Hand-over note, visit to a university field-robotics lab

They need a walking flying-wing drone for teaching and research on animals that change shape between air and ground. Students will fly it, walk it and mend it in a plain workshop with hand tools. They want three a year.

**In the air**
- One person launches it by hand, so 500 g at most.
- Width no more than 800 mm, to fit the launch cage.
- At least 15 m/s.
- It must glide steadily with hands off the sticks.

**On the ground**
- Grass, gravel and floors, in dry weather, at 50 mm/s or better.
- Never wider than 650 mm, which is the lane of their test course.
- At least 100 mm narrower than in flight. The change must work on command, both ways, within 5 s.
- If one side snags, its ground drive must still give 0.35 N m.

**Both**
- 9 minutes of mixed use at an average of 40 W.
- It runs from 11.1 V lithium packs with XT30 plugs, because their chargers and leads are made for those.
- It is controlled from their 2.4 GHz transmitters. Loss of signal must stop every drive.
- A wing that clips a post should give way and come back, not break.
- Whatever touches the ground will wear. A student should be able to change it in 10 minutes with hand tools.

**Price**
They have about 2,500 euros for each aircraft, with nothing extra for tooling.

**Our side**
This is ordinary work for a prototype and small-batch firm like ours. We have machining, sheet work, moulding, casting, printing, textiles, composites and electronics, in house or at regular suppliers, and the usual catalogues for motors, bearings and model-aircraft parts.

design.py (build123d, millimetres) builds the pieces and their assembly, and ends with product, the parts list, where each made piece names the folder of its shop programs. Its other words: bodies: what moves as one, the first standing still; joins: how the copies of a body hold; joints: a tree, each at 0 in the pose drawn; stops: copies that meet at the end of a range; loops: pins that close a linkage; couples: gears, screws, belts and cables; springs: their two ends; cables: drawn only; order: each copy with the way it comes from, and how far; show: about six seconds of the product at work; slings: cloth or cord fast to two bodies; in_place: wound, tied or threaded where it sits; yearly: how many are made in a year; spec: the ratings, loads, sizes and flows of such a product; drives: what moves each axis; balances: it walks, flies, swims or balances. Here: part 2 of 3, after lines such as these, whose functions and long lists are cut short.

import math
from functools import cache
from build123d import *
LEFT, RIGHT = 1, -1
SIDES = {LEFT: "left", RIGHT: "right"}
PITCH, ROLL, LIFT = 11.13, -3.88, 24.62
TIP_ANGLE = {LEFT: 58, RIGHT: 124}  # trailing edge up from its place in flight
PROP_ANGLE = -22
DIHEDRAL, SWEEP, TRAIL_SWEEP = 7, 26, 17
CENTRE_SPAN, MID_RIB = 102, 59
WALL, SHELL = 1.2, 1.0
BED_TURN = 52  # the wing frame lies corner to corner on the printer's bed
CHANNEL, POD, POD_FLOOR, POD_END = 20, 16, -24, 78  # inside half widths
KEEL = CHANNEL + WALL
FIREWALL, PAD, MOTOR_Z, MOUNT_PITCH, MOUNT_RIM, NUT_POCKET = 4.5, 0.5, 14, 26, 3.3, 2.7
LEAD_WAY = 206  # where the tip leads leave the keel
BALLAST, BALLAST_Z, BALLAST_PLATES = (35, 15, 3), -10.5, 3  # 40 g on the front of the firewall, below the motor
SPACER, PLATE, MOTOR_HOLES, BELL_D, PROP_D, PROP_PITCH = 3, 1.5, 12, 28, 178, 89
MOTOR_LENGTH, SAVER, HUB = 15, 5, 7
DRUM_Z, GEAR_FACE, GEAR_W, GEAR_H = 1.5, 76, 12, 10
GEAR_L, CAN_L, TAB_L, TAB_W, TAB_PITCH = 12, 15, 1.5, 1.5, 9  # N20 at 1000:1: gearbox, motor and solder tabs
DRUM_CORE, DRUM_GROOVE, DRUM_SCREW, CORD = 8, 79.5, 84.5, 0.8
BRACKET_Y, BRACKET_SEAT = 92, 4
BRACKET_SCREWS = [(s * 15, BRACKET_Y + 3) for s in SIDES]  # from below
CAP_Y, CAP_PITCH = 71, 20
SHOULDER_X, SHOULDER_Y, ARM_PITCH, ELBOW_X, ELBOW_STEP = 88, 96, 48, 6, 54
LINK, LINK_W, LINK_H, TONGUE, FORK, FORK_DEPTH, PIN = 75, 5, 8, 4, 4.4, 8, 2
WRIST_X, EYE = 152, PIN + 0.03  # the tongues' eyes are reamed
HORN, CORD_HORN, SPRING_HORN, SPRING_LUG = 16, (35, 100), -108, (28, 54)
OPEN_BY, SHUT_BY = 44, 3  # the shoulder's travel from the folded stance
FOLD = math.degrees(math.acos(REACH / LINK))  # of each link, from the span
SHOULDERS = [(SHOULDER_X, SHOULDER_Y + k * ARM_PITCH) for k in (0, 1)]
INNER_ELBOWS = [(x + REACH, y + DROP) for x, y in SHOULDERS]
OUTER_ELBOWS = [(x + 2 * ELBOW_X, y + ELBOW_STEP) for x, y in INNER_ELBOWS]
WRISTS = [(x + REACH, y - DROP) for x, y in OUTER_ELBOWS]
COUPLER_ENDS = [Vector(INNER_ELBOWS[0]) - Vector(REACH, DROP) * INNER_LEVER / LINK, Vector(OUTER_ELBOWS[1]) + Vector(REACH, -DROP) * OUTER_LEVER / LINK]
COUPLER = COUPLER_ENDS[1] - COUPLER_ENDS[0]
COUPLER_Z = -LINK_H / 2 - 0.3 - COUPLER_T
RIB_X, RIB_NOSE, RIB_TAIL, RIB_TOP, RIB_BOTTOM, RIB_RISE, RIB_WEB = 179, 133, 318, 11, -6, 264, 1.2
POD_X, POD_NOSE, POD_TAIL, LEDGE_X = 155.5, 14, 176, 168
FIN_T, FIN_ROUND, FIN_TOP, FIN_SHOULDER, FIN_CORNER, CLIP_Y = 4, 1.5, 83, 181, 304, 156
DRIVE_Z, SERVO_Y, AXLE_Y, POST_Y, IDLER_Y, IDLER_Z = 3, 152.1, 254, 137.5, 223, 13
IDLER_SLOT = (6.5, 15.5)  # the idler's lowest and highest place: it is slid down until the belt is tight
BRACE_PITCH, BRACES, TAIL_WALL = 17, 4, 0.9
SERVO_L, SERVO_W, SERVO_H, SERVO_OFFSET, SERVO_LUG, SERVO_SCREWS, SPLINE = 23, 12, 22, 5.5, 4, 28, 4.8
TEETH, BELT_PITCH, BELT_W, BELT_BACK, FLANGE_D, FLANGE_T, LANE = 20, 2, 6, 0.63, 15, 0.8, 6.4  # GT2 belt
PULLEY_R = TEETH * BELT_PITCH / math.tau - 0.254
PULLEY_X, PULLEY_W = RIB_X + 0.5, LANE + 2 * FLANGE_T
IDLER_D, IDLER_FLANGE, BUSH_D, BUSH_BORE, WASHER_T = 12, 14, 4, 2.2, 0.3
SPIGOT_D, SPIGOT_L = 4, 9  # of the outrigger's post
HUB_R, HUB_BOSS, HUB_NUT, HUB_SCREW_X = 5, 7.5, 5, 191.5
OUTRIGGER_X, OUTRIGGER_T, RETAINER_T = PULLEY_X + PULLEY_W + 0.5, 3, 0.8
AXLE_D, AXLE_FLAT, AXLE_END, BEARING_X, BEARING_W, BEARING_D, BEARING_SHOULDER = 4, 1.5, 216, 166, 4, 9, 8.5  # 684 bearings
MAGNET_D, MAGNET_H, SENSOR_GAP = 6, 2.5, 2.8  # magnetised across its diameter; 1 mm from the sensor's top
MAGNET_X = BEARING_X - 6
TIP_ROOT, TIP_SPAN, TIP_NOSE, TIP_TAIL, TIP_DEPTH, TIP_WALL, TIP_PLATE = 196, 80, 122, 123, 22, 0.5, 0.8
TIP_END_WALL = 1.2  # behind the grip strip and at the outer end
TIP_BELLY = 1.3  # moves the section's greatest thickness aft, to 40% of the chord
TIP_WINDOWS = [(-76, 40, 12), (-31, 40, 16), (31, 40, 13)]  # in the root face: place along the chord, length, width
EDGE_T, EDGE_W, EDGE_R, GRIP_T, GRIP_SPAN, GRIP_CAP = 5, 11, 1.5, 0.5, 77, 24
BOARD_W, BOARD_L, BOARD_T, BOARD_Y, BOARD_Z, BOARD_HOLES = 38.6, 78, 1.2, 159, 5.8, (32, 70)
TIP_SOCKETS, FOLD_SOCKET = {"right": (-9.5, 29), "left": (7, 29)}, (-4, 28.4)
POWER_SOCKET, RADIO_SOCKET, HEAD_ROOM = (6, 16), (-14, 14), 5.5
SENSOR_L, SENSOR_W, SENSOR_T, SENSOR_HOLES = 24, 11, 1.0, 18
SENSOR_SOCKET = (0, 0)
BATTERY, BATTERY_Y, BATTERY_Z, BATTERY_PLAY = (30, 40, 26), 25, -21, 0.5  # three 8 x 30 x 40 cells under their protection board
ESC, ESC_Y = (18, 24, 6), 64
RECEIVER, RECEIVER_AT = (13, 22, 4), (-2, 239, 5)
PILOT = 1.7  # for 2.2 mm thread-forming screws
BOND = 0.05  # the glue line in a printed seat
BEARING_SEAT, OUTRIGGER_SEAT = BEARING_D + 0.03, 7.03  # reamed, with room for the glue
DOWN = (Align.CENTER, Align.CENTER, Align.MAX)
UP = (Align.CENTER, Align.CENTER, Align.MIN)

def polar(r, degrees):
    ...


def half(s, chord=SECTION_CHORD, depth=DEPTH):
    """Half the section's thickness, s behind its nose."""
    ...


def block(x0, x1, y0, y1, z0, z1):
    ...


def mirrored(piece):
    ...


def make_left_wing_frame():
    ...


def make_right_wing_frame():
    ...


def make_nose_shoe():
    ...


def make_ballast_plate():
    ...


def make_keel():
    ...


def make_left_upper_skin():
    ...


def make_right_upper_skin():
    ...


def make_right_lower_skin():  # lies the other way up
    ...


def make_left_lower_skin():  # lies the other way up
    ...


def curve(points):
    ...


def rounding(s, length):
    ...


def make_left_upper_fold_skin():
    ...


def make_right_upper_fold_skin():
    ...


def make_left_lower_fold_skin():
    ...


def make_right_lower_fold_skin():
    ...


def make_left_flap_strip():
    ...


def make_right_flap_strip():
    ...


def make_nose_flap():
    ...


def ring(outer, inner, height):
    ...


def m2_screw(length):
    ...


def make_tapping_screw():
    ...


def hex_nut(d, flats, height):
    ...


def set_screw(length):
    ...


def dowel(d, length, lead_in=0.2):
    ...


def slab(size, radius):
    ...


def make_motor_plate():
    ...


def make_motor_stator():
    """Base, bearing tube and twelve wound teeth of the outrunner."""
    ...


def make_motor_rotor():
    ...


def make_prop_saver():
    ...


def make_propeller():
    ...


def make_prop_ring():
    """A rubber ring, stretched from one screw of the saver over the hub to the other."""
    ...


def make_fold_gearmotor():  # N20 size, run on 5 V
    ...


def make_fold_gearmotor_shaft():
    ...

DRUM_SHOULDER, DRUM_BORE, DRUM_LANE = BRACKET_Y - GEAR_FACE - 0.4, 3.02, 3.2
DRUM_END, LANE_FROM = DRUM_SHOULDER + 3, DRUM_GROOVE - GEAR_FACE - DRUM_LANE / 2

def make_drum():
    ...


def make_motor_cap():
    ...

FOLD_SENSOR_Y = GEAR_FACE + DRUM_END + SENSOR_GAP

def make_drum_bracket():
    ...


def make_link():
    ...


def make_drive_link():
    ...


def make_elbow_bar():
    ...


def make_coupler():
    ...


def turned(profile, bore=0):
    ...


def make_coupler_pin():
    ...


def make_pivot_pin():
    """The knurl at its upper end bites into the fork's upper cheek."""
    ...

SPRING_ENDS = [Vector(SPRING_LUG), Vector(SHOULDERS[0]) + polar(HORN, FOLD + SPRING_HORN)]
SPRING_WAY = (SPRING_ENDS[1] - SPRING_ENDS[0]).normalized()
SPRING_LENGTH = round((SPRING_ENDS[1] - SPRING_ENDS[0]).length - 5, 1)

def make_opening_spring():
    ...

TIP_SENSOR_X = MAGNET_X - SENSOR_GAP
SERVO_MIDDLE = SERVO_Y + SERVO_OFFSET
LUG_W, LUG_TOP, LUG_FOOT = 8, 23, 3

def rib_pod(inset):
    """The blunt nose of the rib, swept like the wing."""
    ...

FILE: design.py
@cache
def make_left_rib():
    outline = [(POD_TAIL, RIB_BOTTOM), (RIB_RISE, RIB_BOTTOM), (RIB_TAIL, RIB_TOP - 3), (RIB_TAIL, RIB_TOP), (POD_TAIL, RIB_TOP)]
    seat = RIB_X - SERVO_LUG - 1.5
    with BuildPart() as p:
        add(rib_pod(0) & block(0, RIB_X, 0, POD_TAIL, -20, 20))
        add(rib_pod(WALL) & block(POD_X + WALL, LEDGE_X, 0, POD_TAIL + 1, -20, 20), mode=Mode.SUBTRACT)
        with BuildSketch(Plane.YZ.offset(RIB_X)):
            Polygon(*outline, align=None)
        extrude(amount=LEDGE_X - RIB_X)
        add(block(LEDGE_X, RIB_X - RIB_WEB, POD_TAIL, RIB_RISE, RIB_BOTTOM + WALL, RIB_TOP - WALL), mode=Mode.SUBTRACT)  # a channel, whose flanges take the cloth
        with BuildSketch(Plane.YZ.offset(LEDGE_X)):  # the tail carries only cloth and fin, and has thinner walls
            Polygon(*outline, align=None)
            offset(amount=-TAIL_WALL)
            split(bisect_by=Plane.YZ.offset(RIB_RISE))
        extrude(amount=RIB_X - TAIL_WALL - LEDGE_X, mode=Mode.SUBTRACT)
        with BuildSketch(Plane.YZ.offset(LEDGE_X)):  # a zigzag of braces keeps the channel from twisting
            high = RIB_TOP - RIB_BOTTOM - 1.6 * WALL
            for k in range(BRACES):
                with Locations((POD_TAIL + (k + 0.5) * BRACE_PITCH, (RIB_TOP + RIB_BOTTOM) / 2)):
                    SlotCenterToCenter(math.hypot(BRACE_PITCH, high), 1, rotation=(-1) ** (k + 1) * math.degrees(math.atan2(high, BRACE_PITCH)))
        extrude(amount=RIB_X - RIB_WEB - LEDGE_X)
        # Pocket and screws for a 23 x 12 micro servo
        with Locations(Plane.YZ.offset(RIB_X)), Locations((SERVO_MIDDLE, DRIVE_Z)):
            Box(SERVO_L + 0.4, SERVO_W + 0.4, SERVO_H + 0.2, align=DOWN, mode=Mode.SUBTRACT)
            Box(SERVO_SCREWS + 4.8, SERVO_W + 0.4, RIB_X - seat, align=DOWN, mode=Mode.SUBTRACT)
            with GridLocations(SERVO_SCREWS, 0, 2, 1):
                Cylinder(PILOT / 2, RIB_X - LEDGE_X + 1, align=DOWN, mode=Mode.SUBTRACT)
        with BuildSketch(Plane.YZ.offset(POD_X)):  # way for the servo's lead
            with Locations((SERVO_MIDDLE + 1, 5)):
                SlotOverall(8, 4)
        extrude(amount=2, mode=Mode.SUBTRACT)
        # Bearing boss, tied to both flanges, and posts for the angle sensor
        add(block(LEDGE_X, RIB_X, AXLE_Y - 2.5, AXLE_Y + 2.5, RIB_BOTTOM, RIB_TOP))
        with Locations(Plane.YZ.offset(RIB_X)), Locations((AXLE_Y, DRIVE_Z)):
            Cylinder(BEARING_D / 2 + 2, RIB_X - BEARING_X, align=DOWN)
            with GridLocations(SENSOR_HOLES, 0, 2, 1):
                Cylinder(2.7, RIB_X - TIP_SENSOR_X, align=DOWN)
            Hole(BEARING_SHOULDER / 2, RIB_X - BEARING_X)
        for x, way in ((RIB_X, 1), (BEARING_X, -1)):
            with Locations(Plane(origin=(x, AXLE_Y, DRIVE_Z), z_dir=(way, 0, 0))):
                Cylinder(BEARING_SEAT / 2, BEARING_W, align=DOWN, mode=Mode.SUBTRACT)
                Cone(BEARING_SEAT / 2, BEARING_SEAT / 2 + 0.3, 0.3, align=DOWN, mode=Mode.SUBTRACT)
        with Locations(Plane.YZ.offset(TIP_SENSOR_X)), Locations((AXLE_Y, DRIVE_Z)), GridLocations(SENSOR_HOLES, 0, 2, 1):
            Cylinder(PILOT / 2, 7, align=UP, mode=Mode.SUBTRACT)
        # The idler's lug, slotted to set the belt's tension
        with BuildSketch(Plane.YZ.offset(RIB_X)):
            with Locations((IDLER_Y, (LUG_TOP + LUG_FOOT) / 2)):
                RectangleRounded(LUG_W, LUG_TOP - LUG_FOOT, 0.9)
        extrude(amount=-FIN_T)
        with BuildSketch(Plane.YZ.offset(RIB_X)):
            with Locations((IDLER_Y, sum(IDLER_SLOT) / 2)):
                SlotCenterToCenter(IDLER_SLOT[1] - IDLER_SLOT[0], 2.3, rotation=90)
        extrude(amount=-FIN_T, mode=Mode.SUBTRACT)
        add(block(RIB_X - FIN_T - 2, RIB_X - FIN_T + 1.5, IDLER_Y - 2.05, IDLER_Y + 2.05, LUG_FOOT + 1, LUG_TOP - 1.2), mode=Mode.SUBTRACT)  # a channel that keeps the nut from turning
        with Locations(Plane.YZ.offset(RIB_X)), Locations((POST_Y, DRIVE_Z)):
            Cylinder(SPIGOT_D / 2 + BOND, SPIGOT_L + 0.5, align=DOWN, mode=Mode.SUBTRACT)
        # Tongues of the wrists
        (x0, y0), (x1, y1) = WRISTS
        with BuildSketch():
            with Locations(*WRISTS):
                Circle(3.5)
            Polygon((x0, y0 + 3.5), (x0, y0 - 3.5), (POD_X + 1, y0 - 6), (POD_X + 1, y0 + 6), align=None)
            Polygon((x1, y1 + 3.5), (x1, y1 - 3.5), (RIB_X - 1, y1 - 7), (RIB_X - 1, y1 + 7), align=None)
            with Locations(*WRISTS):
                Circle(EYE / 2, mode=Mode.SUBTRACT)
        extrude(amount=TONGUE / 2, both=True)
        add(block(x1 + 5, RIB_X - 1, y1 - 1, y1 + 1, RIB_BOTTOM + 1, 4))
    return p.part


def make_right_rib():
    return mirrored(make_left_rib())


def fin_outline():
    """In y and z of the wing."""
    with BuildSketch() as s:
        Polygon((RIB_NOSE + 3, RIB_TOP), (RIB_TAIL, RIB_TOP), (FIN_CORNER, FIN_TOP), (FIN_SHOULDER, FIN_TOP - 1), align=None)
        fillet(s.vertices().sort_by(Axis.X)[1], 20)
        fillet(s.vertices().sort_by(Axis.X)[-2], 3)
        with Locations((IDLER_Y, RIB_TOP)):
            RectangleRounded(LUG_W + 0.4, 2 * (LUG_TOP - RIB_TOP) + 0.4, 0.8, mode=Mode.SUBTRACT)
        with Locations((CLIP_Y, RIB_TOP)):
            Rectangle(8.4, 2, mode=Mode.SUBTRACT)
    return s.sketch


def make_fin():
    with BuildPart() as p:
        extrude(fin_outline(), amount=FIN_T / 2, both=True)
        fillet([e for e in p.edges().filter_by(Plane.XY) if e.bounding_box().max.Y > LUG_TOP + 1], FIN_ROUND)
    return p.part


def make_fin_clip():
    with BuildPart() as p:
        Box(FIN_T + 2.1, 8, 4.5, align=UP)
        with Locations((0, 0, 1)):
            Box(FIN_T + 0.1, 8, 4, align=UP, mode=Mode.SUBTRACT)
    return p.part


# ---------------------------------------------------------------- tip drive (z is outboard, y is aft)

def make_servo_case():
    with BuildPart() as p:
        with Locations((0, SERVO_OFFSET, 0)):
            Box(SERVO_W, SERVO_L, SERVO_H, align=DOWN)
            fillet(p.edges().filter_by(Axis.Z), 1)
            with Locations((0, 0, -SERVO_LUG)):
                Box(SERVO_W, SERVO_SCREWS + 4.4, 1.5, align=DOWN)
                with GridLocations(0, SERVO_SCREWS, 1, 2):
                    Cylinder(1.15, 1.5, align=DOWN, mode=Mode.SUBTRACT)
        Cylinder(2.05, 6, align=DOWN, mode=Mode.SUBTRACT)
    return p.part


def spline(grow):
    with BuildSketch() as s:
        Polygon(*[polar(SPLINE / 2 - 0.3 * (k % 2) + grow, k * 9) for k in range(40)], align=None)
    return s.sketch


def make_servo_output():
    with BuildPart() as p:
        Cylinder(2, 6, align=DOWN)
        extrude(spline(0), amount=3.5)
    return p.part


def pulley_blank():
    with BuildPart() as p:
        with BuildSketch():
            Circle(PULLEY_R)
            with PolarLocations(PULLEY_R, TEETH):
                SlotOverall(1.5, 1.15, mode=Mode.SUBTRACT)
        extrude(amount=PULLEY_W)
        with Locations((0, 0, 0), (0, 0, PULLEY_W - FLANGE_T)):
            Cylinder(FLANGE_D / 2, FLANGE_T, align=UP)
    return p.part


def make_drive_pulley():
    with BuildPart() as p:
        add(pulley_blank())
        extrude(spline(0.03), amount=3, mode=Mode.SUBTRACT)  # the servo's 20-tooth spline
        with Locations((0, 0, PULLEY_W)):
            Hole(1.5 + BOND, PULLEY_W)  # for the pin; open to the spline, so that air and glue get out
    return p.part


def axle_section(grow):
    with BuildSketch() as s:
        Circle(AXLE_D / 2 + grow)
        with Locations((0, AXLE_FLAT + grow + 1)):
            Rectangle(2 * AXLE_D, 2, mode=Mode.SUBTRACT)
    return s.sketch


def make_axle_pulley():
    with BuildPart() as p:
        add(pulley_blank())
        Cylinder(2.7, PULLEY_X - RIB_X - 0.1, align=DOWN)
        with BuildSketch(Plane.XY.offset(PULLEY_W)) as hub:  # glued to the wingeron; one set screw frees both from the axle
            Circle(HUB_R)
            Rectangle(8.6, HUB_BOSS, align=(Align.CENTER, Align.MIN))
            fillet(hub.vertices().group_by(Axis.Y)[-1], 1.5)
        extrude(amount=TIP_ROOT - PULLEY_X - PULLEY_W)
        extrude(axle_section(0.05), amount=20, both=True, mode=Mode.SUBTRACT)
        with Locations((0, 0, HUB_SCREW_X - PULLEY_X)):
            Cylinder(1.6, HUB_BOSS, rotation=(-90, 0, 0), align=UP, mode=Mode.SUBTRACT)
            with Locations((0, HUB_NUT, -3.3)):  # a slot for the set screw's nut
                Box(5.7, 2, PULLEY_W, align=(Align.CENTER, Align.MAX, Align.MIN), mode=Mode.SUBTRACT)
    return p.part


def belt_loop(offset):
    """What the belt's toothed face goes round, moved outward by offset. x runs aft from the servo, y up."""
    r, rear, idler = PULLEY_R + offset, Vector(AXLE_Y - SERVO_Y, 0), Vector(IDLER_Y - SERVO_Y, IDLER_Z - DRIVE_Z)
    between = PULLEY_R + BELT_BACK + IDLER_D / 2
    ways = [polar(1, math.degrees(math.atan2(d.Y, d.X) + s * math.acos(between / d.length))) for d, s in ((idler, 1), (idler - rear, -1))]
    with BuildSketch() as s:
        with BuildLine():
            Line((0, -r), (rear.X, -r))
            ThreePointArc((rear.X, -r), (rear.X + r, 0), rear + ways[1] * r)
            Line(rear + ways[1] * r, idler - ways[1] * (between - r))
            ThreePointArc(idler - ways[1] * (between - r), idler - (ways[0] + ways[1]).normalized() * (between - r), idler - ways[0] * (between - r))
            Line(idler - ways[0] * (between - r), ways[0] * r)
            ThreePointArc(ways[0] * r, (-r, 0), (0, -r))
        make_face()
    return s.sketch


def make_belt():
    inside = belt_loop(0)
    runs = inside.edges().filter_by(GeomType.LINE)
    with BuildPart() as p:
        with BuildSketch():
            add(belt_loop(BELT_BACK))
            add(inside, mode=Mode.SUBTRACT)
            with Locations(*[run @ (s / run.length) for run in runs for s in range(4, int(run.length) - 3, BELT_PITCH)]):
                Circle(0.58)
        extrude(amount=BELT_W / 2, both=True)
    return p.part


IDLER = [(IDLER_FLANGE / 2, 0), (IDLER_FLANGE / 2, FLANGE_T), (IDLER_D / 2, FLANGE_T), (IDLER_D / 2, PULLEY_W - FLANGE_T), (IDLER_FLANGE / 2, PULLEY_W - FLANGE_T), (IDLER_FLANGE / 2, PULLEY_W)]
IDLER_RECESS, IDLER_RECESS_D = 2.4, 6.5
BUSH_L = PULLEY_X - RIB_X - WASHER_T + PULLEY_W - IDLER_RECESS + 0.2
BUSH = [(BUSH_D / 2 - 0.33, 0), (BUSH_D / 2 - 0.03, 0.3), (BUSH_D / 2 - 0.03, BUSH_L), (2.75, BUSH_L), (2.75, BUSH_L + 0.6)]


def make_idler():
    with BuildPart() as p:
        add(turned(IDLER))
        with Locations((0, 0, PULLEY_W)):
            CounterBoreHole(BUSH_D / 2, IDLER_RECESS_D / 2, IDLER_RECESS)
    return p.part


def make_idler_bush():
    return turned(BUSH, BUSH_BORE)


def diamond():
    with BuildSketch() as s:
        with BuildLine(mode=Mode.PRIVATE) as rounds:
            CenterArc((0, 0), 6.5, 0, 360)
            for y in (POST_Y - SERVO_Y, 11):
                CenterArc((0, y), 2.8, 0, 360)
        make_hull(rounds.edges())
        with Locations((0, POST_Y - SERVO_Y)):
            Circle(1.1, mode=Mode.SUBTRACT)
    return s.sketch


def make_outrigger():
    with BuildPart() as p:
        extrude(diamond(), amount=OUTRIGGER_T)
        Hole(OUTRIGGER_SEAT / 2)  # seat of a 683 bearing
    return p.part


def make_retainer():
    with BuildPart() as p:
        extrude(diamond(), amount=RETAINER_T)
        Hole(2.9)
    return p.part


POST_L = OUTRIGGER_X - RIB_X
POST = [(SPIGOT_D / 2 - 0.3, -SPIGOT_L), (SPIGOT_D / 2, 0.3 - SPIGOT_L), (SPIGOT_D / 2, 0), (2.5, 0), (2.5, POST_L)]
POST_DRILL, POST_TAP = 7.5, 5.5


def make_outrigger_post():
    with BuildPart() as p:
        add(turned(POST))
        with Locations((0, 0, POST_L)):
            Cylinder(1, POST_TAP, align=DOWN, mode=Mode.SUBTRACT)
            Cylinder(0.8, POST_DRILL, align=DOWN, mode=Mode.SUBTRACT)
    return p.part


# Axle and magnet cup, from the inner bearing's face
AXLE_L, FLAT_FROM, AXLE_TAIL = AXLE_END - BEARING_X, RIB_X - BEARING_X, -3.3
AXLE = [(AXLE_D / 2 - 0.4, AXLE_TAIL), (AXLE_D / 2, AXLE_TAIL + 0.4), (AXLE_D / 2, AXLE_L - 0.4), (AXLE_D / 2 - 0.4, AXLE_L)]
CUP = [(2.7, 0), (2.7, 0.5), (4, 0.5), (4, 5.5)]
CUP_D, CUP_DEPTH, CUP_BORE = MAGNET_D + 0.1, 2, AXLE_D + 0.03


def make_axle():
    with BuildPart() as p:
        add(turned(AXLE))
        add(block(-3, 3, AXLE_FLAT, 3, FLAT_FROM, AXLE_L), mode=Mode.SUBTRACT)
    return p.part


def make_magnet_cup():
    with BuildPart() as p:
        add(turned(CUP))
        with Locations((0, 0, CUP[-1][1])):
            CounterBoreHole(CUP_BORE / 2, CUP_D / 2, CUP_DEPTH)
    return p.part


def tip_section(z, inset):
    """The wingeron's section z out from its root: a blunt aerofoil that runs into the bar of the trailing edge. With an inset: the room inside both."""
    rear, share = TIP_TAIL - EDGE_W, max(z - TIP_PLATE, 0) / (TIP_SPAN - TIP_PLATE)
    root_chord, depth, edge = TIP_NOSE + rear, TIP_DEPTH - EDGE_T, EDGE_T / 2 - inset
    chord = root_chord * (1 - share) + 3 * (share - inset)
    side = []
    for k in range(1, 13):
        c = (k / 12) ** 2
        at_root, at_tip = half(c**TIP_BELLY, 1, depth) - half(1, 1, depth) * c + edge * rounding(c * root_chord, 11), edge * rounding(c, 1)
        side.append((at_root * (1 - share) + at_tip * share, rear - chord * (1 - c)))
    points = side[::-1] + [(0, rear - chord)] + [(-x, y) for x, y in side]
    with BuildSketch(Plane.XY.offset(z)) as s:
        with BuildLine():
            add(curve(points))
            Polyline(points[0], *[(x, TIP_TAIL - TIP_END_WALL) for x in (edge, -edge) if inset], points[-1])
        make_face()
    return s.sketch


@cache
def tip_body():
    with BuildPart() as p:
        loft([tip_section(z, 0) for z in (0, TIP_PLATE, TIP_SPAN)], ruled=True)
    return p.part


@cache
def make_wingeron():
    hub = AXLE_END - TIP_ROOT + 1
    with BuildPart() as room:  # hollow
        foot = tip_section(2 * TIP_PLATE, TIP_WALL)  # the skins meet the root plate square, on a thicker foot
        loft([Pos(0, 0, -TIP_PLATE) * foot, foot, tip_section(TIP_SPAN - TIP_END_WALL, TIP_WALL)], ruled=True)
        with BuildSketch():  # the hub, on a web between the skins
            Circle(AXLE_D / 2 + 1.4)
            Rectangle(TIP_DEPTH + 2, 1.4)
        extrude(amount=hub + 1.5, mode=Mode.SUBTRACT)
    with BuildPart() as p:
        add(tip_body())
        with BuildSketch():
            with Locations((0, TIP_TAIL - EDGE_W / 2)):
                bar = Rectangle(EDGE_T, EDGE_W)
            fillet(bar.vertices().group_by(Axis.Y)[-1], EDGE_R)
        extrude(amount=TIP_SPAN)
        add(room.part, mode=Mode.SUBTRACT)
        with BuildSketch():
            for y, length, width in TIP_WINDOWS:
                with Locations((0, y)):
                    SlotOverall(length, width, rotation=90)
        extrude(amount=TIP_PLATE + 0.1, mode=Mode.SUBTRACT)
        extrude(axle_section(0.08), amount=hub, mode=Mode.SUBTRACT)
    return p.part


def tip_point():
    """The wingeron's point, standing up from the rim of its cap."""
    with BuildPart() as p:
        add(Pos(0, 0, GRIP_CAP - TIP_NOSE) * Rot(-90, 0, 0) * tip_body())
        split(bisect_by=Plane.XY.offset(-3))
    return p.part


@cache
def make_grip_cap():
    with BuildPart() as p:
        add(tip_point())
        offset(amount=GRIP_T)
        add(tip_point(), mode=Mode.SUBTRACT)
        split(bisect_by=Plane.XY)
        split(bisect_by=Plane.XZ, keep=Keep.BOTTOM)  # the root face stays bare
    return p.part


def make_grip_strip():
    with BuildPart() as p:
        with BuildSketch() as s:
            for grow, mode in ((GRIP_T, Mode.ADD), (0, Mode.SUBTRACT)):
                with BuildSketch(mode=mode) as u:
                    Polygon((-EDGE_T / 2 - grow, -EDGE_W), (EDGE_T / 2 + grow, -EDGE_W), (EDGE_T / 2 + grow, grow), (-EDGE_T / 2 - grow, grow), align=None)
                    fillet(u.vertices().group_by(Axis.Y)[-1], EDGE_R + grow)
        extrude(amount=GRIP_SPAN)
    return p.part


# ---------------------------------------------------------------- boards and supply

def make_autopilot_board():
    with BuildPart() as p:
        with BuildSketch():
            RectangleRounded(BOARD_W, BOARD_L, 2)
            with GridLocations(*BOARD_HOLES, 2, 2):
                Circle(1.2, mode=Mode.SUBTRACT)
        extrude(amount=BOARD_T)
    return p.part


def make_angle_sensor_board():
    with BuildPart() as p:
        with BuildSketch():
            RectangleRounded(SENSOR_W, SENSOR_L, 2)
            with GridLocations(0, SENSOR_HOLES, 1, 2):
                Circle(1.2, mode=Mode.SUBTRACT)
        extrude(amount=SENSOR_T)
    return p.part


def socket(width, length, height):
    """A shrouded header with its plug in it."""
    with BuildPart() as p:
        Box(width, length, height - 1.5, align=UP)
        Box(width - 1, length - 1.4, height, align=UP)
        with Locations((width / 2, 0, 1)):
            Box(0.8, length / 2, height, align=UP, mode=Mode.SUBTRACT)
    return p.part


def make_battery_strap():
    with BuildPart() as p:
        with BuildSketch(Plane.XZ):
            RectangleRounded(2 * POD, 2 * 20 + 1, 2.5)
            RectangleRounded(BATTERY[0] + 2 * BATTERY_PLAY, 2 * 20, 2, mode=Mode.SUBTRACT)
            Rectangle(40, 30, align=(Align.CENTER, Align.MAX), mode=Mode.SUBTRACT)
        extrude(amount=5, both=True)
    return p.part


def make_receiver():
    with BuildPart() as p:
        add(slab(RECEIVER, 0.8))
        with Locations((0, -4, RECEIVER[2])):
            Box(8, 9, 0.6, align=UP)
        with Locations((3, -RECEIVER[1] / 2, 0.5)):
            Box(6, 5, 3, align=UP)
    return p.part


# ---------------------------------------------------------------- places

BODY = Pos(0, 0, LIFT) * Rot(PITCH, ROLL, 0)
WING = {s: BODY * Rot(0, -s * DIHEDRAL, 0) for s in SIDES}
FLAT = {LEFT: WING[LEFT], RIGHT: WING[RIGHT] * Rot(0, 180, 0)}  # flat pieces serve the right wing turned over
NOSE = BODY * Pos(0, 0, MOTOR_Z) * Rot(90, 0, 0)
MOTOR = NOSE * Pos(0, 0, SPACER + PLATE)
SPINNER = MOTOR * Pos(0, 0, MOTOR_LENGTH) * Rot(0, 0, PROP_ANGLE)
GEARMOTOR = BODY * Pos(0, GEAR_FACE, DRUM_Z) * Rot(-90, 0, 0)
BOARD = BODY * Pos(0, BOARD_Y, BOARD_Z)
MOUNTS = GridLocations(MOUNT_PITCH, MOUNT_PITCH, 2, 2).local_locations


def wing(s, x, y, z=0):
    return WING[s] * Pos(s * x, y, z)


def outboard(s, x, y, z=DRIVE_Z, turn=0):
    return wing(s, x, y, z) * Rot(turn, 0, 0) * Rot(0, s * 90, 0)


def axle(s, x):
    return outboard(s, x, AXLE_Y, turn=TIP_ANGLE[s])


def edgewise(s, x, y=0, z=0):
    """For a piece drawn in y and z of the wing, symmetric in its thickness."""
    return wing(s, x, y, z) * Plane.YZ.location


SENSORS = [outboard(s, TIP_SENSOR_X - SENSOR_T, AXLE_Y) for s in SIDES] + [BODY * Pos(0, FOLD_SENSOR_Y + SENSOR_T, DRUM_Z) * Rot(90, 0, 0) * Rot(0, 0, 90)]
OVER = Rot(0, 180, 0)

if __name__ == "__main__":
    tapping_screw, nut, pivot_pin, magnet = make_tapping_screw(), hex_nut(2, 4, 1.6), make_pivot_pin(), dowel(MAGNET_D, MAGNET_H, 0.15)
    plain_link, drive_link, wingeron = make_link(), make_drive_link(), make_wingeron()
    assembly = Compound(children=[
        BODY * make_keel(),  # Keel-1
        BODY * make_nose_shoe(),  # Nose shoe-1
        *[NOSE * Pos(0, BALLAST_Z - MOTOR_Z, k * BALLAST[2] - PAD) * make_ballast_plate() for k in range(BALLAST_PLATES)],  # Ballast plate
        WING[LEFT] * Rot(0, 0, -BED_TURN) * make_left_wing_frame(),  # Left wing frame-1
        WING[RIGHT] * Rot(0, 0, BED_TURN) * make_right_wing_frame(),  # Right wing frame-1
        WING[LEFT] * make_left_upper_skin(),  # Left upper skin-1
        WING[RIGHT] * make_right_upper_skin(),  # Right upper skin-1
        WING[LEFT] * OVER * make_left_lower_skin(),  # Left lower skin-1
        WING[RIGHT] * OVER * make_right_lower_skin(),  # Right lower skin-1
        WING[LEFT] * make_left_upper_fold_skin(),  # Left upper fold skin-1
        WING[RIGHT] * make_right_upper_fold_skin(),  # Right upper fold skin-1
        WING[LEFT] * OVER * make_left_lower_fold_skin(),  # Left lower fold skin-1
        WING[RIGHT] * OVER * make_right_lower_fold_skin(),  # Right lower fold skin-1
        WING[LEFT] * make_left_flap_strip(),  # Left flap strip-1
        WING[RIGHT] * make_right_flap_strip(),  # Right flap strip-1
        BODY * make_nose_flap(),  # Nose flap-1
        *[NOSE * spot * ring(5, 2.2, SPACER) for spot in MOUNTS],  # Motor spacer
        NOSE * Pos(0, 0, SPACER) * make_motor_plate(),  # Motor plate-1
        *[MOTOR * spot * m2_screw(8) for spot in MOUNTS],  # Mount screw
        *[NOSE * spot * Pos(0, 0, NUT_POCKET - FIREWALL - 1.6) * nut for spot in MOUNTS],  # Nut
        *[NOSE * spot * Pos(0, 0, SPACER) * OVER * m2_screw(4) for spot in PolarLocations(MOTOR_HOLES / 2, 4).local_locations],  # Motor screw
        MOTOR * make_motor_stator(),  # Motor stator-1
        MOTOR * make_motor_rotor(),  # Motor rotor-1
        SPINNER * make_prop_saver(),  # Prop saver-1
        *[SPINNER * Pos(0, s * 7.5, SAVER / 2) * Rot(-s * 90, 0, 0) * m2_screw(6) for s in SIDES],  # Saver screw
        SPINNER * Pos(0, 0, SAVER) * make_propeller(),  # Propeller-1
        SPINNER * make_prop_ring(),  # Prop ring-1
        GEARMOTOR * make_fold_gearmotor(),  # Fold gearmotor-1
        GEARMOTOR * make_fold_gearmotor_shaft(),  # Fold gearmotor shaft-1
        GEARMOTOR * make_drum(),  # Drum-1
        GEARMOTOR * Pos(0, 0, LANE_FROM) * ring(DRUM_CORE + 2 * CORD, DRUM_CORE, DRUM_LANE),  # Cord winding-1
        BODY * Pos(0, DRUM_SCREW, DRUM_Z + 5) * set_screw(4),  # Set screw-1
        BODY * Pos(0, CAP_Y, DRUM_Z + GEAR_H / 2) * make_motor_cap(),  # Motor cap-1
        BODY * make_drum_bracket(),  # Drum bracket-1
        *[FLAT[s] * Pos(SHOULDERS[0]) * Rot(0, 0, FOLD) * drive_link for s in SIDES],  # Drive link
        *[FLAT[s] * Pos(at) * Rot(0, 0, turn) * plain_link for s in SIDES for at, turn in ((SHOULDERS[1], FOLD), (OUTER_ELBOWS[0], -FOLD), (OUTER_ELBOWS[1], -FOLD))],  # Link
        *[FLAT[s] * Pos(INNER_ELBOWS[0]) * Pos(ELBOW_X, 0) * make_elbow_bar() for s in SIDES],  # Elbow bar
        *[wing(s, *at, -LINK_H / 2) * pivot_pin for s in SIDES for at in SHOULDERS + INNER_ELBOWS + OUTER_ELBOWS + WRISTS],  # Pivot pin
        *[wing(s, *tuple(COUPLER_ENDS[0] + COUPLER / 2)[:2], COUPLER_Z) * Rot(0, 0, s * math.degrees(math.atan2(COUPLER.Y, COUPLER.X))) * make_coupler() for s in SIDES],  # Coupler
        *[wing(s, at.X, at.Y, COUPLER_Z - 0.2) * make_coupler_pin() for s in SIDES for at in COUPLER_ENDS],  # Coupler pin
        *[FLAT[s] * Plane((SPRING_ENDS[0] + SPRING_ENDS[1] - SPRING_WAY * SPRING_LENGTH) / 2, z_dir=SPRING_WAY).location * make_opening_spring() for s in SIDES],  # Opening spring
        WING[LEFT] * make_left_rib(),  # Left rib-1
        WING[RIGHT] * make_right_rib(),  # Right rib-1
        *[edgewise(s, RIB_X - FIN_T / 2) * make_fin() for s in SIDES],  # Fin
        *[wing(s, RIB_X - FIN_T / 2, CLIP_Y, RIB_TOP) * make_fin_clip() for s in SIDES],  # Fin clip
        *[outboard(s, RIB_X, SERVO_Y) * make_servo_case() for s in SIDES],  # Servo case
        *[outboard(s, RIB_X, SERVO_Y) * make_servo_output() for s in SIDES],  # Servo output
        *[outboard(s, PULLEY_X, SERVO_Y) * make_drive_pulley() for s in SIDES],  # Drive pulley
        *[outboard(s, OUTRIGGER_X + OUTRIGGER_T - 8, SERVO_Y) * dowel(3, 8, 0.3) for s in SIDES],  # Pulley pin
        *[outboard(s, OUTRIGGER_X, SERVO_Y) * ring(4.3, 3, 3) for s in SIDES],  # Outrigger bearing inner ring
        *[outboard(s, OUTRIGGER_X, SERVO_Y) * ring(7, 4.4, 3) for s in SIDES],  # Outrigger bearing outer ring
        *[outboard(s, OUTRIGGER_X, SERVO_Y) * make_outrigger() for s in SIDES],  # Outrigger
        *[outboard(s, OUTRIGGER_X + OUTRIGGER_T, SERVO_Y) * make_retainer() for s in SIDES],  # Retainer
        *[outboard(s, RIB_X, POST_Y) * make_outrigger_post() for s in SIDES],  # Outrigger post
        *[outboard(s, OUTRIGGER_X + OUTRIGGER_T + RETAINER_T, POST_Y) * m2_screw(8) for s in SIDES],  # Mount screw
        *[edgewise(s, PULLEY_X + PULLEY_W / 2, SERVO_Y, DRIVE_Z) * make_belt() for s in SIDES],  # Belt
        *[outboard(s, PULLEY_X, IDLER_Y, IDLER_Z) * make_idler() for s in SIDES],  # Idler
        *[outboard(s, RIB_X, IDLER_Y, IDLER_Z) * ring(5, 2.2, WASHER_T) for s in SIDES],  # Idler washer
        *[outboard(s, RIB_X + WASHER_T, IDLER_Y, IDLER_Z) * make_idler_bush() for s in SIDES],  # Idler bush
        *[outboard(s, RIB_X + WASHER_T + BUSH[-1][1], IDLER_Y, IDLER_Z) * m2_screw(12) for s in SIDES],  # Idler screw
        *[outboard(s, RIB_X - FIN_T - 0.1, IDLER_Y, IDLER_Z) * Rot(0, 0, 30) * nut for s in SIDES],  # Nut
        *[outboard(s, x, AXLE_Y) * ring(5.6, AXLE_D, BEARING_W) for s in SIDES for x in (BEARING_X, RIB_X - BEARING_W)],  # Axle bearing inner ring
        *[outboard(s, x, AXLE_Y) * ring(BEARING_D, 5.7, BEARING_W) for s in SIDES for x in (BEARING_X, RIB_X - BEARING_W)],  # Axle bearing outer ring
        *[axle(s, BEARING_X) * make_axle() for s in SIDES],  # Axle
        *[axle(s, BEARING_X) * OVER * make_magnet_cup() for s in SIDES],  # Magnet cup
        *[axle(s, PULLEY_X) * make_axle_pulley() for s in SIDES],  # Axle pulley
        *[axle(s, HUB_SCREW_X) * Pos(0, HUB_BOSS, 0) * Rot(-90, 0, 0) * set_screw(6) for s in SIDES],  # Hub screw
        *[axle(s, HUB_SCREW_X) * Pos(0, HUB_NUT, 0) * Rot(90, 0, 0) * hex_nut(3, 5.5, 1.5) for s in SIDES],  # Hub nut
        *[axle(s, TIP_ROOT) * wingeron for s in SIDES],  # Wingeron
        *[axle(s, TIP_ROOT) * Pos(0, TIP_TAIL, 0) * make_grip_strip() for s in SIDES],  # Grip strip
        *[axle(s, TIP_ROOT) * Pos(0, GRIP_CAP - TIP_NOSE, 0) * Rot(90, 0, 0) * make_grip_cap() for s in SIDES],  # Grip cap
        *[place * magnet for place in [axle(s, MAGNET_X) for s in SIDES] + [GEARMOTOR * Pos(0, 0, DRUM_END - MAGNET_H)]],  # Magnet
        *[place * make_angle_sensor_board() for place in SENSORS],  # Angle sensor board
        *[place * OVER * Pos(SENSOR_SOCKET) * socket(3.2, 5.5, 5) for place in SENSORS],  # Sensor plug
        *[place * Pos(0, k * SENSOR_HOLES / 2) * OVER * tapping_screw for place in SENSORS for k in (-1, 1)],  # Tapping screw
        *[outboard(s, RIB_X - SERVO_LUG, SERVO_MIDDLE + k * SERVO_SCREWS / 2) * tapping_screw for s in SIDES for k in (-1, 1)],  # Tapping screw
        *[BODY * Pos(s * CAP_PITCH / 2, CAP_Y, DRUM_Z + GEAR_H / 2 + 2) * tapping_screw for s in SIDES],  # Tapping screw
        *[BODY * Pos(x, y, BRACKET_SEAT - 2) * OVER * tapping_screw for x, y in BRACKET_SCREWS],  # Tapping screw
        BOARD * make_autopilot_board(),  # Autopilot board-1
        *[BOARD * spot * Pos(0, 0, BOARD_T) * tapping_screw for spot in GridLocations(*BOARD_HOLES, 2, 2).local_locations],  # Board screw
        *[BOARD * Pos(*at, BOARD_T) * socket(3.2, 9.3, 5.5) for at in TIP_SOCKETS.values()],  # Drive plug
        BOARD * Pos(*FOLD_SOCKET, BOARD_T) * socket(3.2, 8, 5.5),  # Fold plug-1
        BOARD * Pos(*POWER_SOCKET, BOARD_T) * socket(5, 10, 7),  # Power plug-1
        BOARD * Pos(*RADIO_SOCKET, BOARD_T) * Rot(0, 0, 90) * socket(3.2, 5.5, 5),  # Receiver plug-1
        BODY * Pos(RECEIVER_AT) * make_receiver(),  # Receiver-1
        BODY * Pos(0, BATTERY_Y, BATTERY_Z) * slab(BATTERY, 2),  # Battery-1
        BODY * Pos(0, 36, BATTERY_Z + BATTERY[2] - 20) * make_battery_strap(),  # Battery strap-1
        BODY * Pos(-7, 36, BATTERY_Z + BATTERY[2] + 0.5) * slab((10.2, 20, 5.2), 1.2),  # Battery plug-1
        BODY * Pos(0, ESC_Y, BATTERY_Z) * slab(ESC, 1),  # Speed controller-1
    ])

WHITE, IVORY = "#eeeeea plastic", "#e6e3cd plastic"


def made(name, material, finish, **more):
    return {name: {"folder": name.lower().replace(" ", "_"), "material": material, "finish": finish, **more}}


def bought(name, what, **more):
    return {name: {"bought": what, **more}}


def tapped(d, pitch, a, b):
    return {"male": False, "d": d, "pitch": pitch, "from": a, "to": b}


OUTRUNNER = "brushless outrunner motor 2206, 1500 KV, 11.1 V 10 A, sensorless"
N20 = "N20 DC gear motor 1000:1, 6 V 0.4 A, suppressed"
SERVO = "metal-geared micro servo 23 x 12, 250:1, continuous rotation, 5 V 0.8 A, 0.38 N m"
PIECES = {
    **made("Keel", "ABS", WHITE),
    **made("Nose shoe", "ABS", "black plastic"),
    **made("Ballast plate", "brass C360", "brass"),
    **{k: v for side in ("Left", "Right") for k, v in {
        **made(f"{side} wing frame", "ABS", WHITE),
        **made(f"{side} rib", "ABS", IVORY),
        **made(f"{side} upper skin", "fabric", "#c0c3d6 fabric"),
        **made(f"{side} lower skin", "fabric", "#c0c3d6 fabric"),
        **made(f"{side} upper fold skin", "fabric", "#9ea2b6 fabric"),
        **made(f"{side} lower fold skin", "fabric", "#9ea2b6 fabric"),
        **bought(f"{side} flap strip", "hook-and-loop tape 10 mm, both halves", material="fabric", finish="#d6d9ee fabric", grams=0.5)}.items()},
    **made("Nose flap", "fabric", "#b9b9ca fabric"),
    **made("Motor plate", "aluminium 6061-T6", "aluminium"),
    **bought("Motor spacer", "nylon spacer 5 x 2.2 x 3", material="PA6", finish="black plastic"),
    **bought("Motor stator", OUTRUNNER, material="steel", finish="#3a3432 paint", grams=14,
             threads=[tapped(2, 0.4, tuple(polar(MOTOR_HOLES / 2, 90 * k)), tuple(polar(MOTOR_HOLES / 2, 90 * k) + (0, 0, 3.2))) for k in range(4)]),
    **bought("Motor rotor", OUTRUNNER, material="steel", finish="#6e6f78 paint", grams=11),
    **bought("Prop saver", "prop saver for a 3 mm shaft", material="aluminium", finish="#2a2a2e paint", grams=0.9,
             threads=[tapped(2, 0.4, (0, s * 4.5, SAVER / 2), (0, s * 1.5, SAVER / 2)) for s in SIDES]),
    **bought("Propeller", "two-blade propeller 7 x 3.5 inch", material="PA6", finish="#252525 plastic", grams=3.5),

    **bought("Prop ring", "EPDM rubber ring 14 x 1.5 for a prop saver", material="rubber", finish="black rubber"),
    **bought("Fold gearmotor", N20, material="steel", finish="steel", grams=9.5),
    **bought("Fold gearmotor shaft", N20, material="steel", finish="steel", grams=1),
    **made("Drum", "aluminium 6061-T6", "aluminium", threads=[tapped(3, 0.5, (0, -5.5, DRUM_SCREW - GEAR_FACE), (0, -1, DRUM_SCREW - GEAR_FACE))]),
    **bought("Cord winding", "braided polyethylene cord 0.8 mm", material="cord", finish="#2b2b30 fabric", grams=0.2),
    **made("Motor cap", "ABS", WHITE),
    **made("Drum bracket", "ABS", WHITE),
    **made("Drive link", "ABS", WHITE),
    **made("Link", "ABS", WHITE),
    **made("Elbow bar", "ABS", WHITE),
    **made("Coupler", "aluminium 6061-T6", "aluminium"),
    **made("Coupler pin", "brass C360", "brass"),
    **made("Opening spring", "spring steel", "steel"),
    **made("Fin", "foam", "#f0f1f5 foam"),  # extruded polystyrene sheet of 40 kg/m3: the fins lie far aft, and their weight tells on the balance
    **made("Fin clip", "resin", "black plastic"),
    **bought("Servo case", SERVO, material="plastic", finish="black plastic", grams=13),
    **bought("Servo output", SERVO, material="brass", finish="brass", grams=1),
    **made("Drive pulley", "resin", "#b4b4bc plastic"),
    **made("Axle pulley", "resin", "#b4b4bc plastic"),
    **bought("Belt", "GT2 toothed belt, 2 mm pitch, 6 wide, 244 long", material="rubber", finish="black rubber", grams=1.6),
    **made("Idler", "acetal (POM)", "#dcdce6 plastic"),
    **made("Idler bush", "brass C360", "brass"),
    **made("Outrigger", "resin", "black plastic"),
    **made("Retainer", "aluminium 6061-T6", "aluminium"),
    **made("Outrigger post", "aluminium 6061-T6", "aluminium", threads=[tapped(2, 0.4, (0, 0, POST_L), (0, 0, POST_L - POST_TAP))]),
    **made("Axle", "aluminium 7075-T6", "aluminium"),
    **made("Magnet cup", "aluminium 6061-T6", "aluminium"),
    **made("Wingeron", "ABS", "#9a9fac plastic"),
    **made("Grip strip", "rubber", "#222222 rubber"),
    **made("Grip cap", "fabric", "#222222 fabric"),
    **made("Autopilot board", "FR4", "#3f6354 plastic"),
    **made("Angle sensor board", "FR4", "green plastic"),
    **bought("Sensor plug", "Molex PicoBlade header and plug, 3 pins, 1 A", material="PA6", finish="#e8dcbc plastic", grams=0.15),
    **bought("Drive plug", "Molex PicoBlade header and plug, 6 pins, 1 A", material="PA6", finish="#dccba2 plastic", grams=0.3),
    **bought("Fold plug", "Molex PicoBlade header and plug, 5 pins, 1 A", material="PA6", finish="#dccba2 plastic", grams=0.25),  # one pin fewer, so that it fits no tip's socket
    **bought("Power plug", "Hirose DF11 header and plug, 8 pins, 2 A", material="PA6", finish="black plastic", grams=0.6),
    **bought("Receiver plug", "Molex PicoBlade header and plug, 3 pins, 1 A", material="PA6", finish="white plastic", grams=0.15),
    **bought("Receiver", "2.4 GHz serial radio receiver 3.3 V in polyimide tape", material="plastic", finish="#b0661e plastic", grams=2.5),
    # A pack made up to order: its protection circuit is the fuse, and opens at 17 A
    **bought("Battery", "lithium-polymer battery 3S 11.1 V 0.7 Ah 25C, with protection and thermistor", material="plastic", finish="#a9abb3 plastic", grams=58),
    **bought("Battery strap", "hook-and-loop strap 10 mm", material="fabric", finish="black fabric", grams=0.3),
    **bought("Battery plug", "XT30 plug and socket, 15 A", material="PA6", finish="yellow plastic", grams=2),
    **bought("Speed controller", "brushless speed controller 12 A with brake, low-voltage cut-off and 5 V 3 A regulator", material="plastic", finish="#b02020 plastic", grams=9),
    **bought("Axle bearing inner ring", "BEARING 684"),
    **bought("Axle bearing outer ring", "BEARING 684"),
    **bought("Outrigger bearing inner ring", "BEARING 683"),
    **bought("Outrigger bearing outer ring", "BEARING 683"),
    **bought("Magnet", "MAGNET 6x2.5"),
    **bought("Pivot pin", "knurled hinge pin 2 x 8, stainless steel", material="steel", finish="steel", grams=0.2),
    **bought("Pulley pin", "ISO2338 3x8"),
    # Every machine screw and set screw goes in with a thread lock that is safe on plastics
    **bought("Mount screw", "ISO7045 M2x8"),
    **bought("Motor screw", "ISO7045 M2x4"),
    **bought("Saver screw", "ISO7045 M2x6", finish="blackened steel"),
    **bought("Idler screw", "ISO7045 M2x12"),
    **bought("Idler washer", "ISO7089 M2"),
    **bought("Hub screw", "ISO4026 M3x6", finish="blackened steel"),
    **bought("Hub nut", "ISO4035 M3"),
    **bought("Set screw", "ISO4026 M3x4", finish="blackened steel"),
    **bought("Nut", "ISO4032 M2"),
    **bought("Tapping screw", "TAPPING 2.2x6.5"),
    **bought("Board screw", "TAPPING 2.2x6.5", finish="white paint"),
}


def at(place, *point):
    return [round(v, 4) for v in (place * Pos(*point or (0, 0, 0))).position]


def way(place, x, y, z):
    return [round(b - a, 4) for a, b in zip(at(place), at(place, x, y, z))]


def copies(name, *numbers):
    return [f"{name}-{n}" for n in numbers]


def put(names, place, direction, travel=30):
    return {"put": names if isinstance(names, list) else [names], "from": way(place, *Vector(direction).normalized()), "travel": travel}


def hinge(name, on, moves, place, sense=1, **more):
    return {"name": name, "type": "hinge", "on": on, "moves": moves, "at": at(place), "axis": way(place, 0, 0, sense), **more}


def cable(d, finish, *stations):
    """A cable through (body, point) stations; each is passed in the direction from the one before to the one after."""
    points = [Vector(p) for _, p in stations]
    steps = [(b - a).normalized() for a, b in zip(points, points[1:])]
    ways = [(a + b).normalized() for a, b in zip(steps[:1] + steps, steps + steps[-1:])]
    return {"d": d, "finish": finish, "through": [[body, list(p), [round(v, 3) for v in w]] for (body, p), w in zip(stations, ways)]}


def inside(*points):
    return [("frame", at(BODY, *p)) for p in points]


def plug_top(spot, height):
    return [(spot[0], BOARD_Y + spot[1], BOARD_Z + BOARD_T + height + rise) for rise in (2, 0)]


Z, Y = (0, 0, 1), (0, 1, 0)
CORD_R, CORD_WRAP = (DRUM_CORE + CORD) / 2, 175
WRIST_BOW = 8  # of the tip leads, off their link
DRUM_RATIO = CORD_R / HORN
BODIES = {"frame": ["Keel-1"],
          "propeller": ["Motor rotor-1", "Prop saver-1", *copies("Saver screw", 1, 2), "Propeller-1", "Prop ring-1"],
          "drum": ["Fold gearmotor shaft-1", "Drum-1", "Cord winding-1", "Set screw-1", "Magnet-3"]}
JOINTS = [hinge("propeller", "frame", "propeller", MOTOR),
          hinge("fold", "frame", "drum", GEARMOTOR * Pos(0, 0, 5), range=[int(-OPEN_BY / DRUM_RATIO), int(SHUT_BY / DRUM_RATIO)])]
DRIVES = [{"joint": "propeller", "by": ["Motor stator-1", "Motor rotor-1"], "rated": 0.05, "peak": 0.06, "speed": 14500 * 6},
          {"joint": "fold", "by": ["Fold gearmotor-1", "Fold gearmotor shaft-1"], "rated": 0.25, "peak": 0.45, "speed": 65}]
JOINS = [["Cord winding-1", "Drum-1", "tie"], ["Magnet-3", "Drum-1", "glue"],
         ["Sensor plug-3", "Angle sensor board-3", "solder"],
         *[[plug, "Autopilot board-1", "solder"] for plug in (*copies("Drive plug", 1, 2), "Fold plug-1", "Power plug-1", "Receiver plug-1")],
         *[[f"Ballast plate-{k + 1}", f"Ballast plate-{k}", "glue"] for k in (1, 2)],
         *[[taped, "Keel-1", "glue"] for taped in ("Receiver-1", "Speed controller-1", "Battery strap-1", "Nose shoe-1", "Ballast plate-1")]]  # by double-sided tape
LOOPS, COUPLES, STOPS, SLINGS, SPRINGS, CABLES, SKELETONS, COVERS, TIPS = ([] for _ in range(9))

for n, (s, side) in enumerate(SIDES.items(), 1):
    Side, w, out = side.title(), WING[s], (s, 0, 0)
    frame, rib, skins = f"{Side} wing frame-1", f"{Side} rib-1", [f"{Side} {name} skin-1" for name in ("upper", "lower", "upper fold", "lower fold")]
    pins, links = copies("Pivot pin", *range(8 * n - 7, 8 * n + 1)), [f"Drive link-{n}", *copies("Link", 3 * n - 2, 3 * n - 1, 3 * n)]
    pair = (2 * n - 1, 2 * n)
    coupler_pins, inner_rings, outer_rings = (copies(name, *pair) for name in ("Coupler pin", "Axle bearing inner ring", "Axle bearing outer ring"))
    sensor_screws, servo_screws = copies("Tapping screw", *pair), copies("Tapping screw", 2 * n + 5, 2 * n + 6)
    arms = [f"{side} {name}" for name in ("front arm", "rear arm", "front forearm", "rear forearm")]
    bar, rod, tip, pulley, idler, blade = (f"{side} {name}" for name in ("elbow bar", "coupler", "rib", "pulley", "idler", "wingeron"))
    eyes = [pins[0:3:2] + coupler_pins[:1], pins[1:4:2], pins[4:7:2], pins[5:8:2] + coupler_pins[1:]]

    def own(*names):
        return [f"{name}-{n}" for name in names]

    BODIES |= {arm: [part, *held] for arm, part, held in zip(arms, links, eyes)}
    BODIES |= {bar: own("Elbow bar"), rod: own("Coupler"), idler: own("Idler"),
               tip: [rib, *own("Fin", "Fin clip", "Servo case", "Outrigger", "Retainer", "Outrigger post", "Outrigger bearing outer ring", "Belt", "Idler washer", "Idler bush", "Idler screw",
                               "Angle sensor board", "Sensor plug"), f"Mount screw-{4 + n}", f"Nut-{4 + n}", *outer_rings, *sensor_screws, *servo_screws],
               pulley: own("Servo output", "Drive pulley", "Pulley pin", "Outrigger bearing inner ring"),
               blade: [*own("Wingeron", "Axle", "Axle pulley", "Hub screw", "Hub nut", "Grip strip", "Grip cap", "Magnet cup", "Magnet"), *inner_rings]}
    JOINTS += [hinge(f"{side} shoulder", "frame", arms[0], wing(s, *SHOULDERS[0]), s, range=[-OPEN_BY, SHUT_BY]),
               hinge(f"{side} rear shoulder", "frame", arms[1], wing(s, *SHOULDERS[1]), s),
               hinge(f"{side} elbow", arms[0], bar, wing(s, *INNER_ELBOWS[0]), s),
               hinge(f"{side} outer elbow", bar, arms[2], wing(s, *OUTER_ELBOWS[0]), s),
               hinge(f"{side} rear outer elbow", bar, arms[3], wing(s, *OUTER_ELBOWS[1]), s),
               hinge(f"{side} wrist", arms[2], tip, wing(s, *WRISTS[0]), s),
               hinge(rod, arms[0], rod, wing(s, COUPLER_ENDS[0].X, COUPLER_ENDS[0].Y, COUPLER_Z + 1), s),
               hinge(blade, tip, blade, axle(s, RIB_X - BEARING_W), s),
               hinge(pulley, tip, pulley, outboard(s, RIB_X, SERVO_Y), s),
               hinge(idler, tip, idler, outboard(s, PULLEY_X + 3, IDLER_Y, IDLER_Z), s)]
    LOOPS += [{"between": between, "at": at(place), "axis": way(w, *Z)} for between, place in (
        ([arms[1], bar], wing(s, *INNER_ELBOWS[1])), ([arms[3], tip], wing(s, *WRISTS[1])), ([rod, arms[3]], wing(s, COUPLER_ENDS[1].X, COUPLER_ENDS[1].Y, COUPLER_Z + 1)))]
    COUPLES += [{"follows": f"{side} shoulder", "drive": "fold", "ratio": round(DRUM_RATIO, 4), "cable": True},  # the cord only pulls, and the spring opens the wing
                {"follows": pulley, "drive": blade, "between": own("Drive pulley", "Axle pulley"), "belt": f"Belt-{n}"},
                {"follows": idler, "drive": blade, "between": own("Idler", "Axle pulley"), "belt": f"Belt-{n}", "crossed": True}]
    DRIVES += [{"joint": blade, "by": own("Servo case", "Servo output"), "rated": 0.2, "peak": 0.35, "speed": 400}]
    STOPS += [{"joint": f"{side} shoulder", "at": -OPEN_BY, "between": [links[1], frame]}]
    SLINGS += [[skin, "frame", tip] for skin in skins[2:]]
    JOINS += [[skins[2], skins[3], "sew"]]  # along both hems, into a sleeve round the skeleton
    SPRINGS += [{"copy": f"Opening spring-{n}", "from": ["frame", at(FLAT[s], SPRING_ENDS[0] + SPRING_WAY * 2.5)], "to": [arms[0], at(FLAT[s], SPRING_ENDS[1] - SPRING_WAY * 2.5)]}]
    JOINS += [[pin, part, "press"] for part, held in zip(links, eyes) for pin in held]
    JOINS += [[a, b, "glue"] for a, b in ((frame, "Keel-1"), (skins[0], frame), (skins[1], frame), (skins[2], skins[0]), (skins[3], skins[1]), (skins[2], rib), (skins[3], rib),
                                          (f"{Side} flap strip-1", skins[0]), (f"Fin-{n}", rib), (f"Fin clip-{n}", rib), (f"Outrigger post-{n}", rib),
                                          own("Magnet", "Magnet cup"), own("Magnet cup", "Axle"), own("Wingeron", "Axle pulley"), own("Grip strip", "Wingeron"), own("Grip cap", "Wingeron"), own("Pulley pin", "Drive pulley"),
                                          own("Outrigger bearing outer ring", "Outrigger"), *((r, rib) for r in outer_rings))]
    # The inner rings are a light push on their shafts; the magnet cup and the pulley's hub hold the axle endwise
    JOINS += [[a, b, "press"] for a, b in (*((r, f"Axle-{n}") for r in inner_rings), own("Outrigger bearing inner ring", "Pulley pin"))]
    JOINS += [["Nose flap-1", f"{Side} flap strip-1", "sew"], [*own("Sensor plug", "Angle sensor board"), "solder"]]  # the flap peels off with its half of the strip

    inward = (-s, 0, 0)
    SKELETONS += [
        {"group": f"{side} axle", "steps": [{"put": own("Axle")}, put([inner_rings[0], outer_rings[0]], w, inward, 10), put(own("Magnet cup"), w, inward, 10), put(own("Magnet"), w, inward, 10)]},
        {"group": f"{side} sensor", "steps": [{"put": own("Angle sensor board")}, put(own("Sensor plug"), w, inward, 10)]},
        {"group": f"{side} drive pulley", "steps": [{"put": own("Drive pulley")}, put(own("Pulley pin"), w, out, 10)]},
        {"group": f"{side} outrigger", "steps": [{"put": own("Outrigger")}, put(own("Outrigger bearing inner ring", "Outrigger bearing outer ring"), w, out, 10)]},
        {"group": f"{side} tip drive", "steps": [
            {"put": [rib]}, put(f"@{side} axle", w, inward, 70), put([inner_rings[1], outer_rings[1]], w, out, 45),
            put(f"@{side} sensor", w, inward), put(sensor_screws, w, inward), put(own("Servo case", "Servo output"), w, out), put(servo_screws, w, out),
            put(own("Outrigger post"), w, out), put(f"@{side} drive pulley", w, out), put(own("Axle pulley"), w, out, 45), put(own("Hub nut"), w, out, 10), put(own("Hub screw"), axle(s, 0), Y, 10),
            {"put": own("Belt"), "in_place": "wound"},  # laid round both pulleys as they slide on
            put(f"@{side} outrigger", w, out), put(own("Retainer"), w, out), put(f"Mount screw-{4 + n}", w, out),
            put(own("Idler washer"), w, out), put(own("Idler"), w, Z), put(own("Idler bush"), w, out), {"put": [f"Nut-{4 + n}"], "path": [way(w, -s * 1.7, 0, 0), way(w, 0, 0, 20)]}, put(own("Idler screw"), w, out)]},
        {"group": f"{side} wing", "steps": [
            {"put": [frame]}, put(own("Opening spring"), FLAT[s], SPRING_WAY, 80), put(links[0], FLAT[s], polar(1, SWEEP), 40), put(links[1], FLAT[s], polar(1, FOLD), 70), put(pins[:2], w, Z),
            put(own("Elbow bar"), w, out), put(pins[2:4], w, Z), put(links[2:], w, out), put(pins[4:6], w, Z),
            put(own("Coupler"), FLAT[s], polar(1, SWEEP)), put(coupler_pins, w, (0, 0, -1)), put(f"@{side} tip drive", w, out), put(pins[6:], w, Z)]},
        put(f"@{side} wing", BODY, out)]
    COVERS += [put(skins[1], w, (0, 0, -1)), put(skins[0], w, Z), put(skins[3], w, (0, 0, -1), 40), put(skins[2], w, Z, 40),
               put(own("Fin clip"), w, Z), put(own("Fin"), w, Z), put(f"{Side} flap strip-1", w, Z)]
    TIPS += [{"group": f"{side} wing tip", "steps": [{"put": own("Wingeron")}, put(own("Grip strip"), axle(s, TIP_ROOT), Y), put(own("Grip cap"), axle(s, TIP_ROOT), (0, -1, 0))]}, put(f"@{side} wing tip", w, out)]

    def on(body, x, y, z):
        return body, at(w, s * x, y, z)

    def on_link(body, start, turn, distance, aside):
        p = Vector(start) + polar(distance, turn) + polar(aside, turn + 90)
        return on(body, p.X, p.Y, LINK_H / 2 + 0.7)

    knot = Vector(SHOULDERS[0]) + polar(HORN, FOLD + CORD_HORN[0] + 8)
    wound = BODY * Pos(0, DRUM_GROOVE, DRUM_Z) * Rot(0, 90 - 90 * s, 0)
    cord = cable(CORD, "black cord", ("drum", at(wound * Rot(0, CORD_WRAP, 0), 0, 0, -CORD_R)), ("frame", at(wound, 0, 0, -CORD_R)), *inside((s * CHANNEL, DRUM_GROOVE + 3, 0)), on(arms[0], knot.X, knot.Y, 0))
    cord["through"][0][2], cord["through"][1][2] = way(wound * Rot(0, CORD_WRAP, 0), 1, 0, 0), way(wound, 1, 0, 0)
    CABLES += [cord]
    for aside, finish in ((-1.1, "red plastic"), (0, "black plastic"), (1.1, "white plastic")):
        x, y = TIP_SOCKETS[side]
        run = [*inside(*plug_top((x, y + 2.5 * aside), 5.5)[::-1], (x, 197 + aside, 20 + aside), (s * 6, 213 + aside, 17), (s * 8, 218 + aside, 8), (s * 14, 210 + aside, 3), (s * KEEL, LEAD_WAY + 1.5 * aside, 2.6)),
               on("frame", 36, 199 + aside, 0), on("frame", MID_RIB, 181 + aside, 0), on("frame", 72, 154 + aside, 2), on("frame", 82, 145 + aside, 4.7),
               on_link(arms[1], SHOULDERS[1], FOLD, 10, aside), on_link(arms[1], SHOULDERS[1], FOLD, 40, aside), on_link(arms[1], SHOULDERS[1], FOLD, 68, aside),
               on(bar, INNER_ELBOWS[1][0] + ELBOW_X, INNER_ELBOWS[1][1] + 7 + aside, 4.8), on_link(arms[2], OUTER_ELBOWS[0], -FOLD, 10, aside), on_link(arms[2], OUTER_ELBOWS[0], -FOLD, 40, aside)]
        run += [on_link(arms[2], OUTER_ELBOWS[0], -FOLD, d, aside - WRIST_BOW) for d in (58, 64 - aside)]  # not laced: the slack that the wrist takes up as the wing opens
        if aside <= 0:
            run += [on(tip, x, SERVO_MIDDLE + 1.5 + aside, 5) for x in (151, RIB_X - SERVO_H)]
        else:
            run += [on(tip, 150.5, 163, 6.5), on(tip, 154, 170, 6.5), on(tip, 156, 198, 6), on(tip, 149, AXLE_Y - 18, 5), on(tip, 145.5, AXLE_Y - 6, 3.5), on(tip, 149, AXLE_Y, DRIVE_Z), on(tip, TIP_SENSOR_X - SENSOR_T - 5, AXLE_Y, DRIVE_Z)]
        CABLES += [cable(1, finish, *run)]

# Rails:
# 11.1 V, 17 A from the battery, through the XT30 plug (the main switch), to the speed controller, which drives the propeller's motor (10 A) by three phases.
# 5 V, 3 A from the speed controller's regulator to the autopilot's power plug, with the throttle pulse going back; from there to each tip servo (0.8 A, with its pulse)
# and to the H-bridge of the fold gearmotor (0.4 A).
# 3.3 V, 0.6 A from the autopilot's regulator to its chips, the receiver and the three angle sensors (7 mA each, read by analogue inputs).
# The stop is on the transmitter: without its signal the autopilot cuts every drive.
ESC_TOP, TAB_Y = BATTERY_Z + ESC[2], GEAR_FACE - GEAR_L - CAN_L - TAB_L / 2
for x, finish in ((2.4, "red plastic"), (-2.4, "black plastic")):
    CABLES += [cable(2, finish, *inside((9 - x, 40, 5), (9 - x, 30, 7), (8 - x, 18, 7.5), (1, 13 + x, 7.6), (-6 + x, 18, 7.6), (-7 + x, 24, 7.6), (-7 + x, 26, 7.6))),
               cable(2, finish, *inside((-7 + x, 46, 7.6), (-7.5 + x, 49, 8), (-10 + x / 2, 57, 7), (-11 + x / 2, 60, -2), (-6 + x / 2, 60, ESC_TOP)))]
for x in (-1.5, 0, 1.5):
    CABLES += [cable(1.3, "black plastic", *inside((x, -SPACER - PLATE, MOTOR_Z - 10.3), (x, 2, MOTOR_Z - 8.4), (x + 0.3, 6, 7), (x + 1, 12, 10), (x + 5, 30, 10.2), (x + 9, 48, 8), (x + 10.5, 56, 0), (x + 5, 56, ESC_TOP)))]
CABLES += [
    cable(1.6, "black plastic", *inside((7, 62, ESC_TOP), (12, 62, -3), (16, 66, 7), (18.4, 78, 9.3), (18.6, 98, 9.6), (17.5, 110, 7.5), (13, 118, 3), (10, 130, 1.5), (11, 195, 1.6), (12, 206, 5), (12, 206, 15), (8, 188, 22),
                                        *plug_top(POWER_SOCKET, 7))),
    *[cable(1, finish, *inside((x, TAB_Y, DRUM_Z - TAB_W / 2), (x, TAB_Y, -3), (x - 2 * k, 52, -7.5), (k - 3, 68, -9.5), (k - 8, 84, -9), (k - 6, 104, -2.5), (k - 5, 114, -1), (k - 4, 130, 0.5),
                               (k - 3, 195, 1.4), (k - 2.5, 205, 4), (k - 2.5, 206, 13), (k - 4, 196, 19), *plug_top((FOLD_SOCKET[0], FOLD_SOCKET[1] - 1.9 + k), 5.5)))
      for x, k, finish in ((-TAB_PITCH / 2, -0.6, "red plastic"), (TAB_PITCH / 2, 0.6, "black plastic"))],
    cable(1.2, "white plastic", *inside((0, FOLD_SENSOR_Y + SENSOR_T + 5, DRUM_Z), (0, 105, 1.3), (0, 111, -0.5), (0, 130, 0.5), (0, 195, 1.4), (1, 207, 4), (1, 208, 14), (-2, 194, 21),
                                        *plug_top((FOLD_SOCKET[0], FOLD_SOCKET[1] + 1.3), 5.5))),
    cable(1.4, "red plastic", *inside((1, 225.5, 7), (1, 221, 8), (-4, 208, 16), (-13, 184, 20), *plug_top(RADIO_SOCKET, 5))),
    cable(0.8, "white plastic", *inside((-6, 250, 7), (-4, 255, 12), (0, 258, 19), (-1, 262, 28)))]  # the aerial

FLIGHT = {f"{side} wingeron": 360 - TIP_ANGLE[s] for s, side in SIDES.items()}
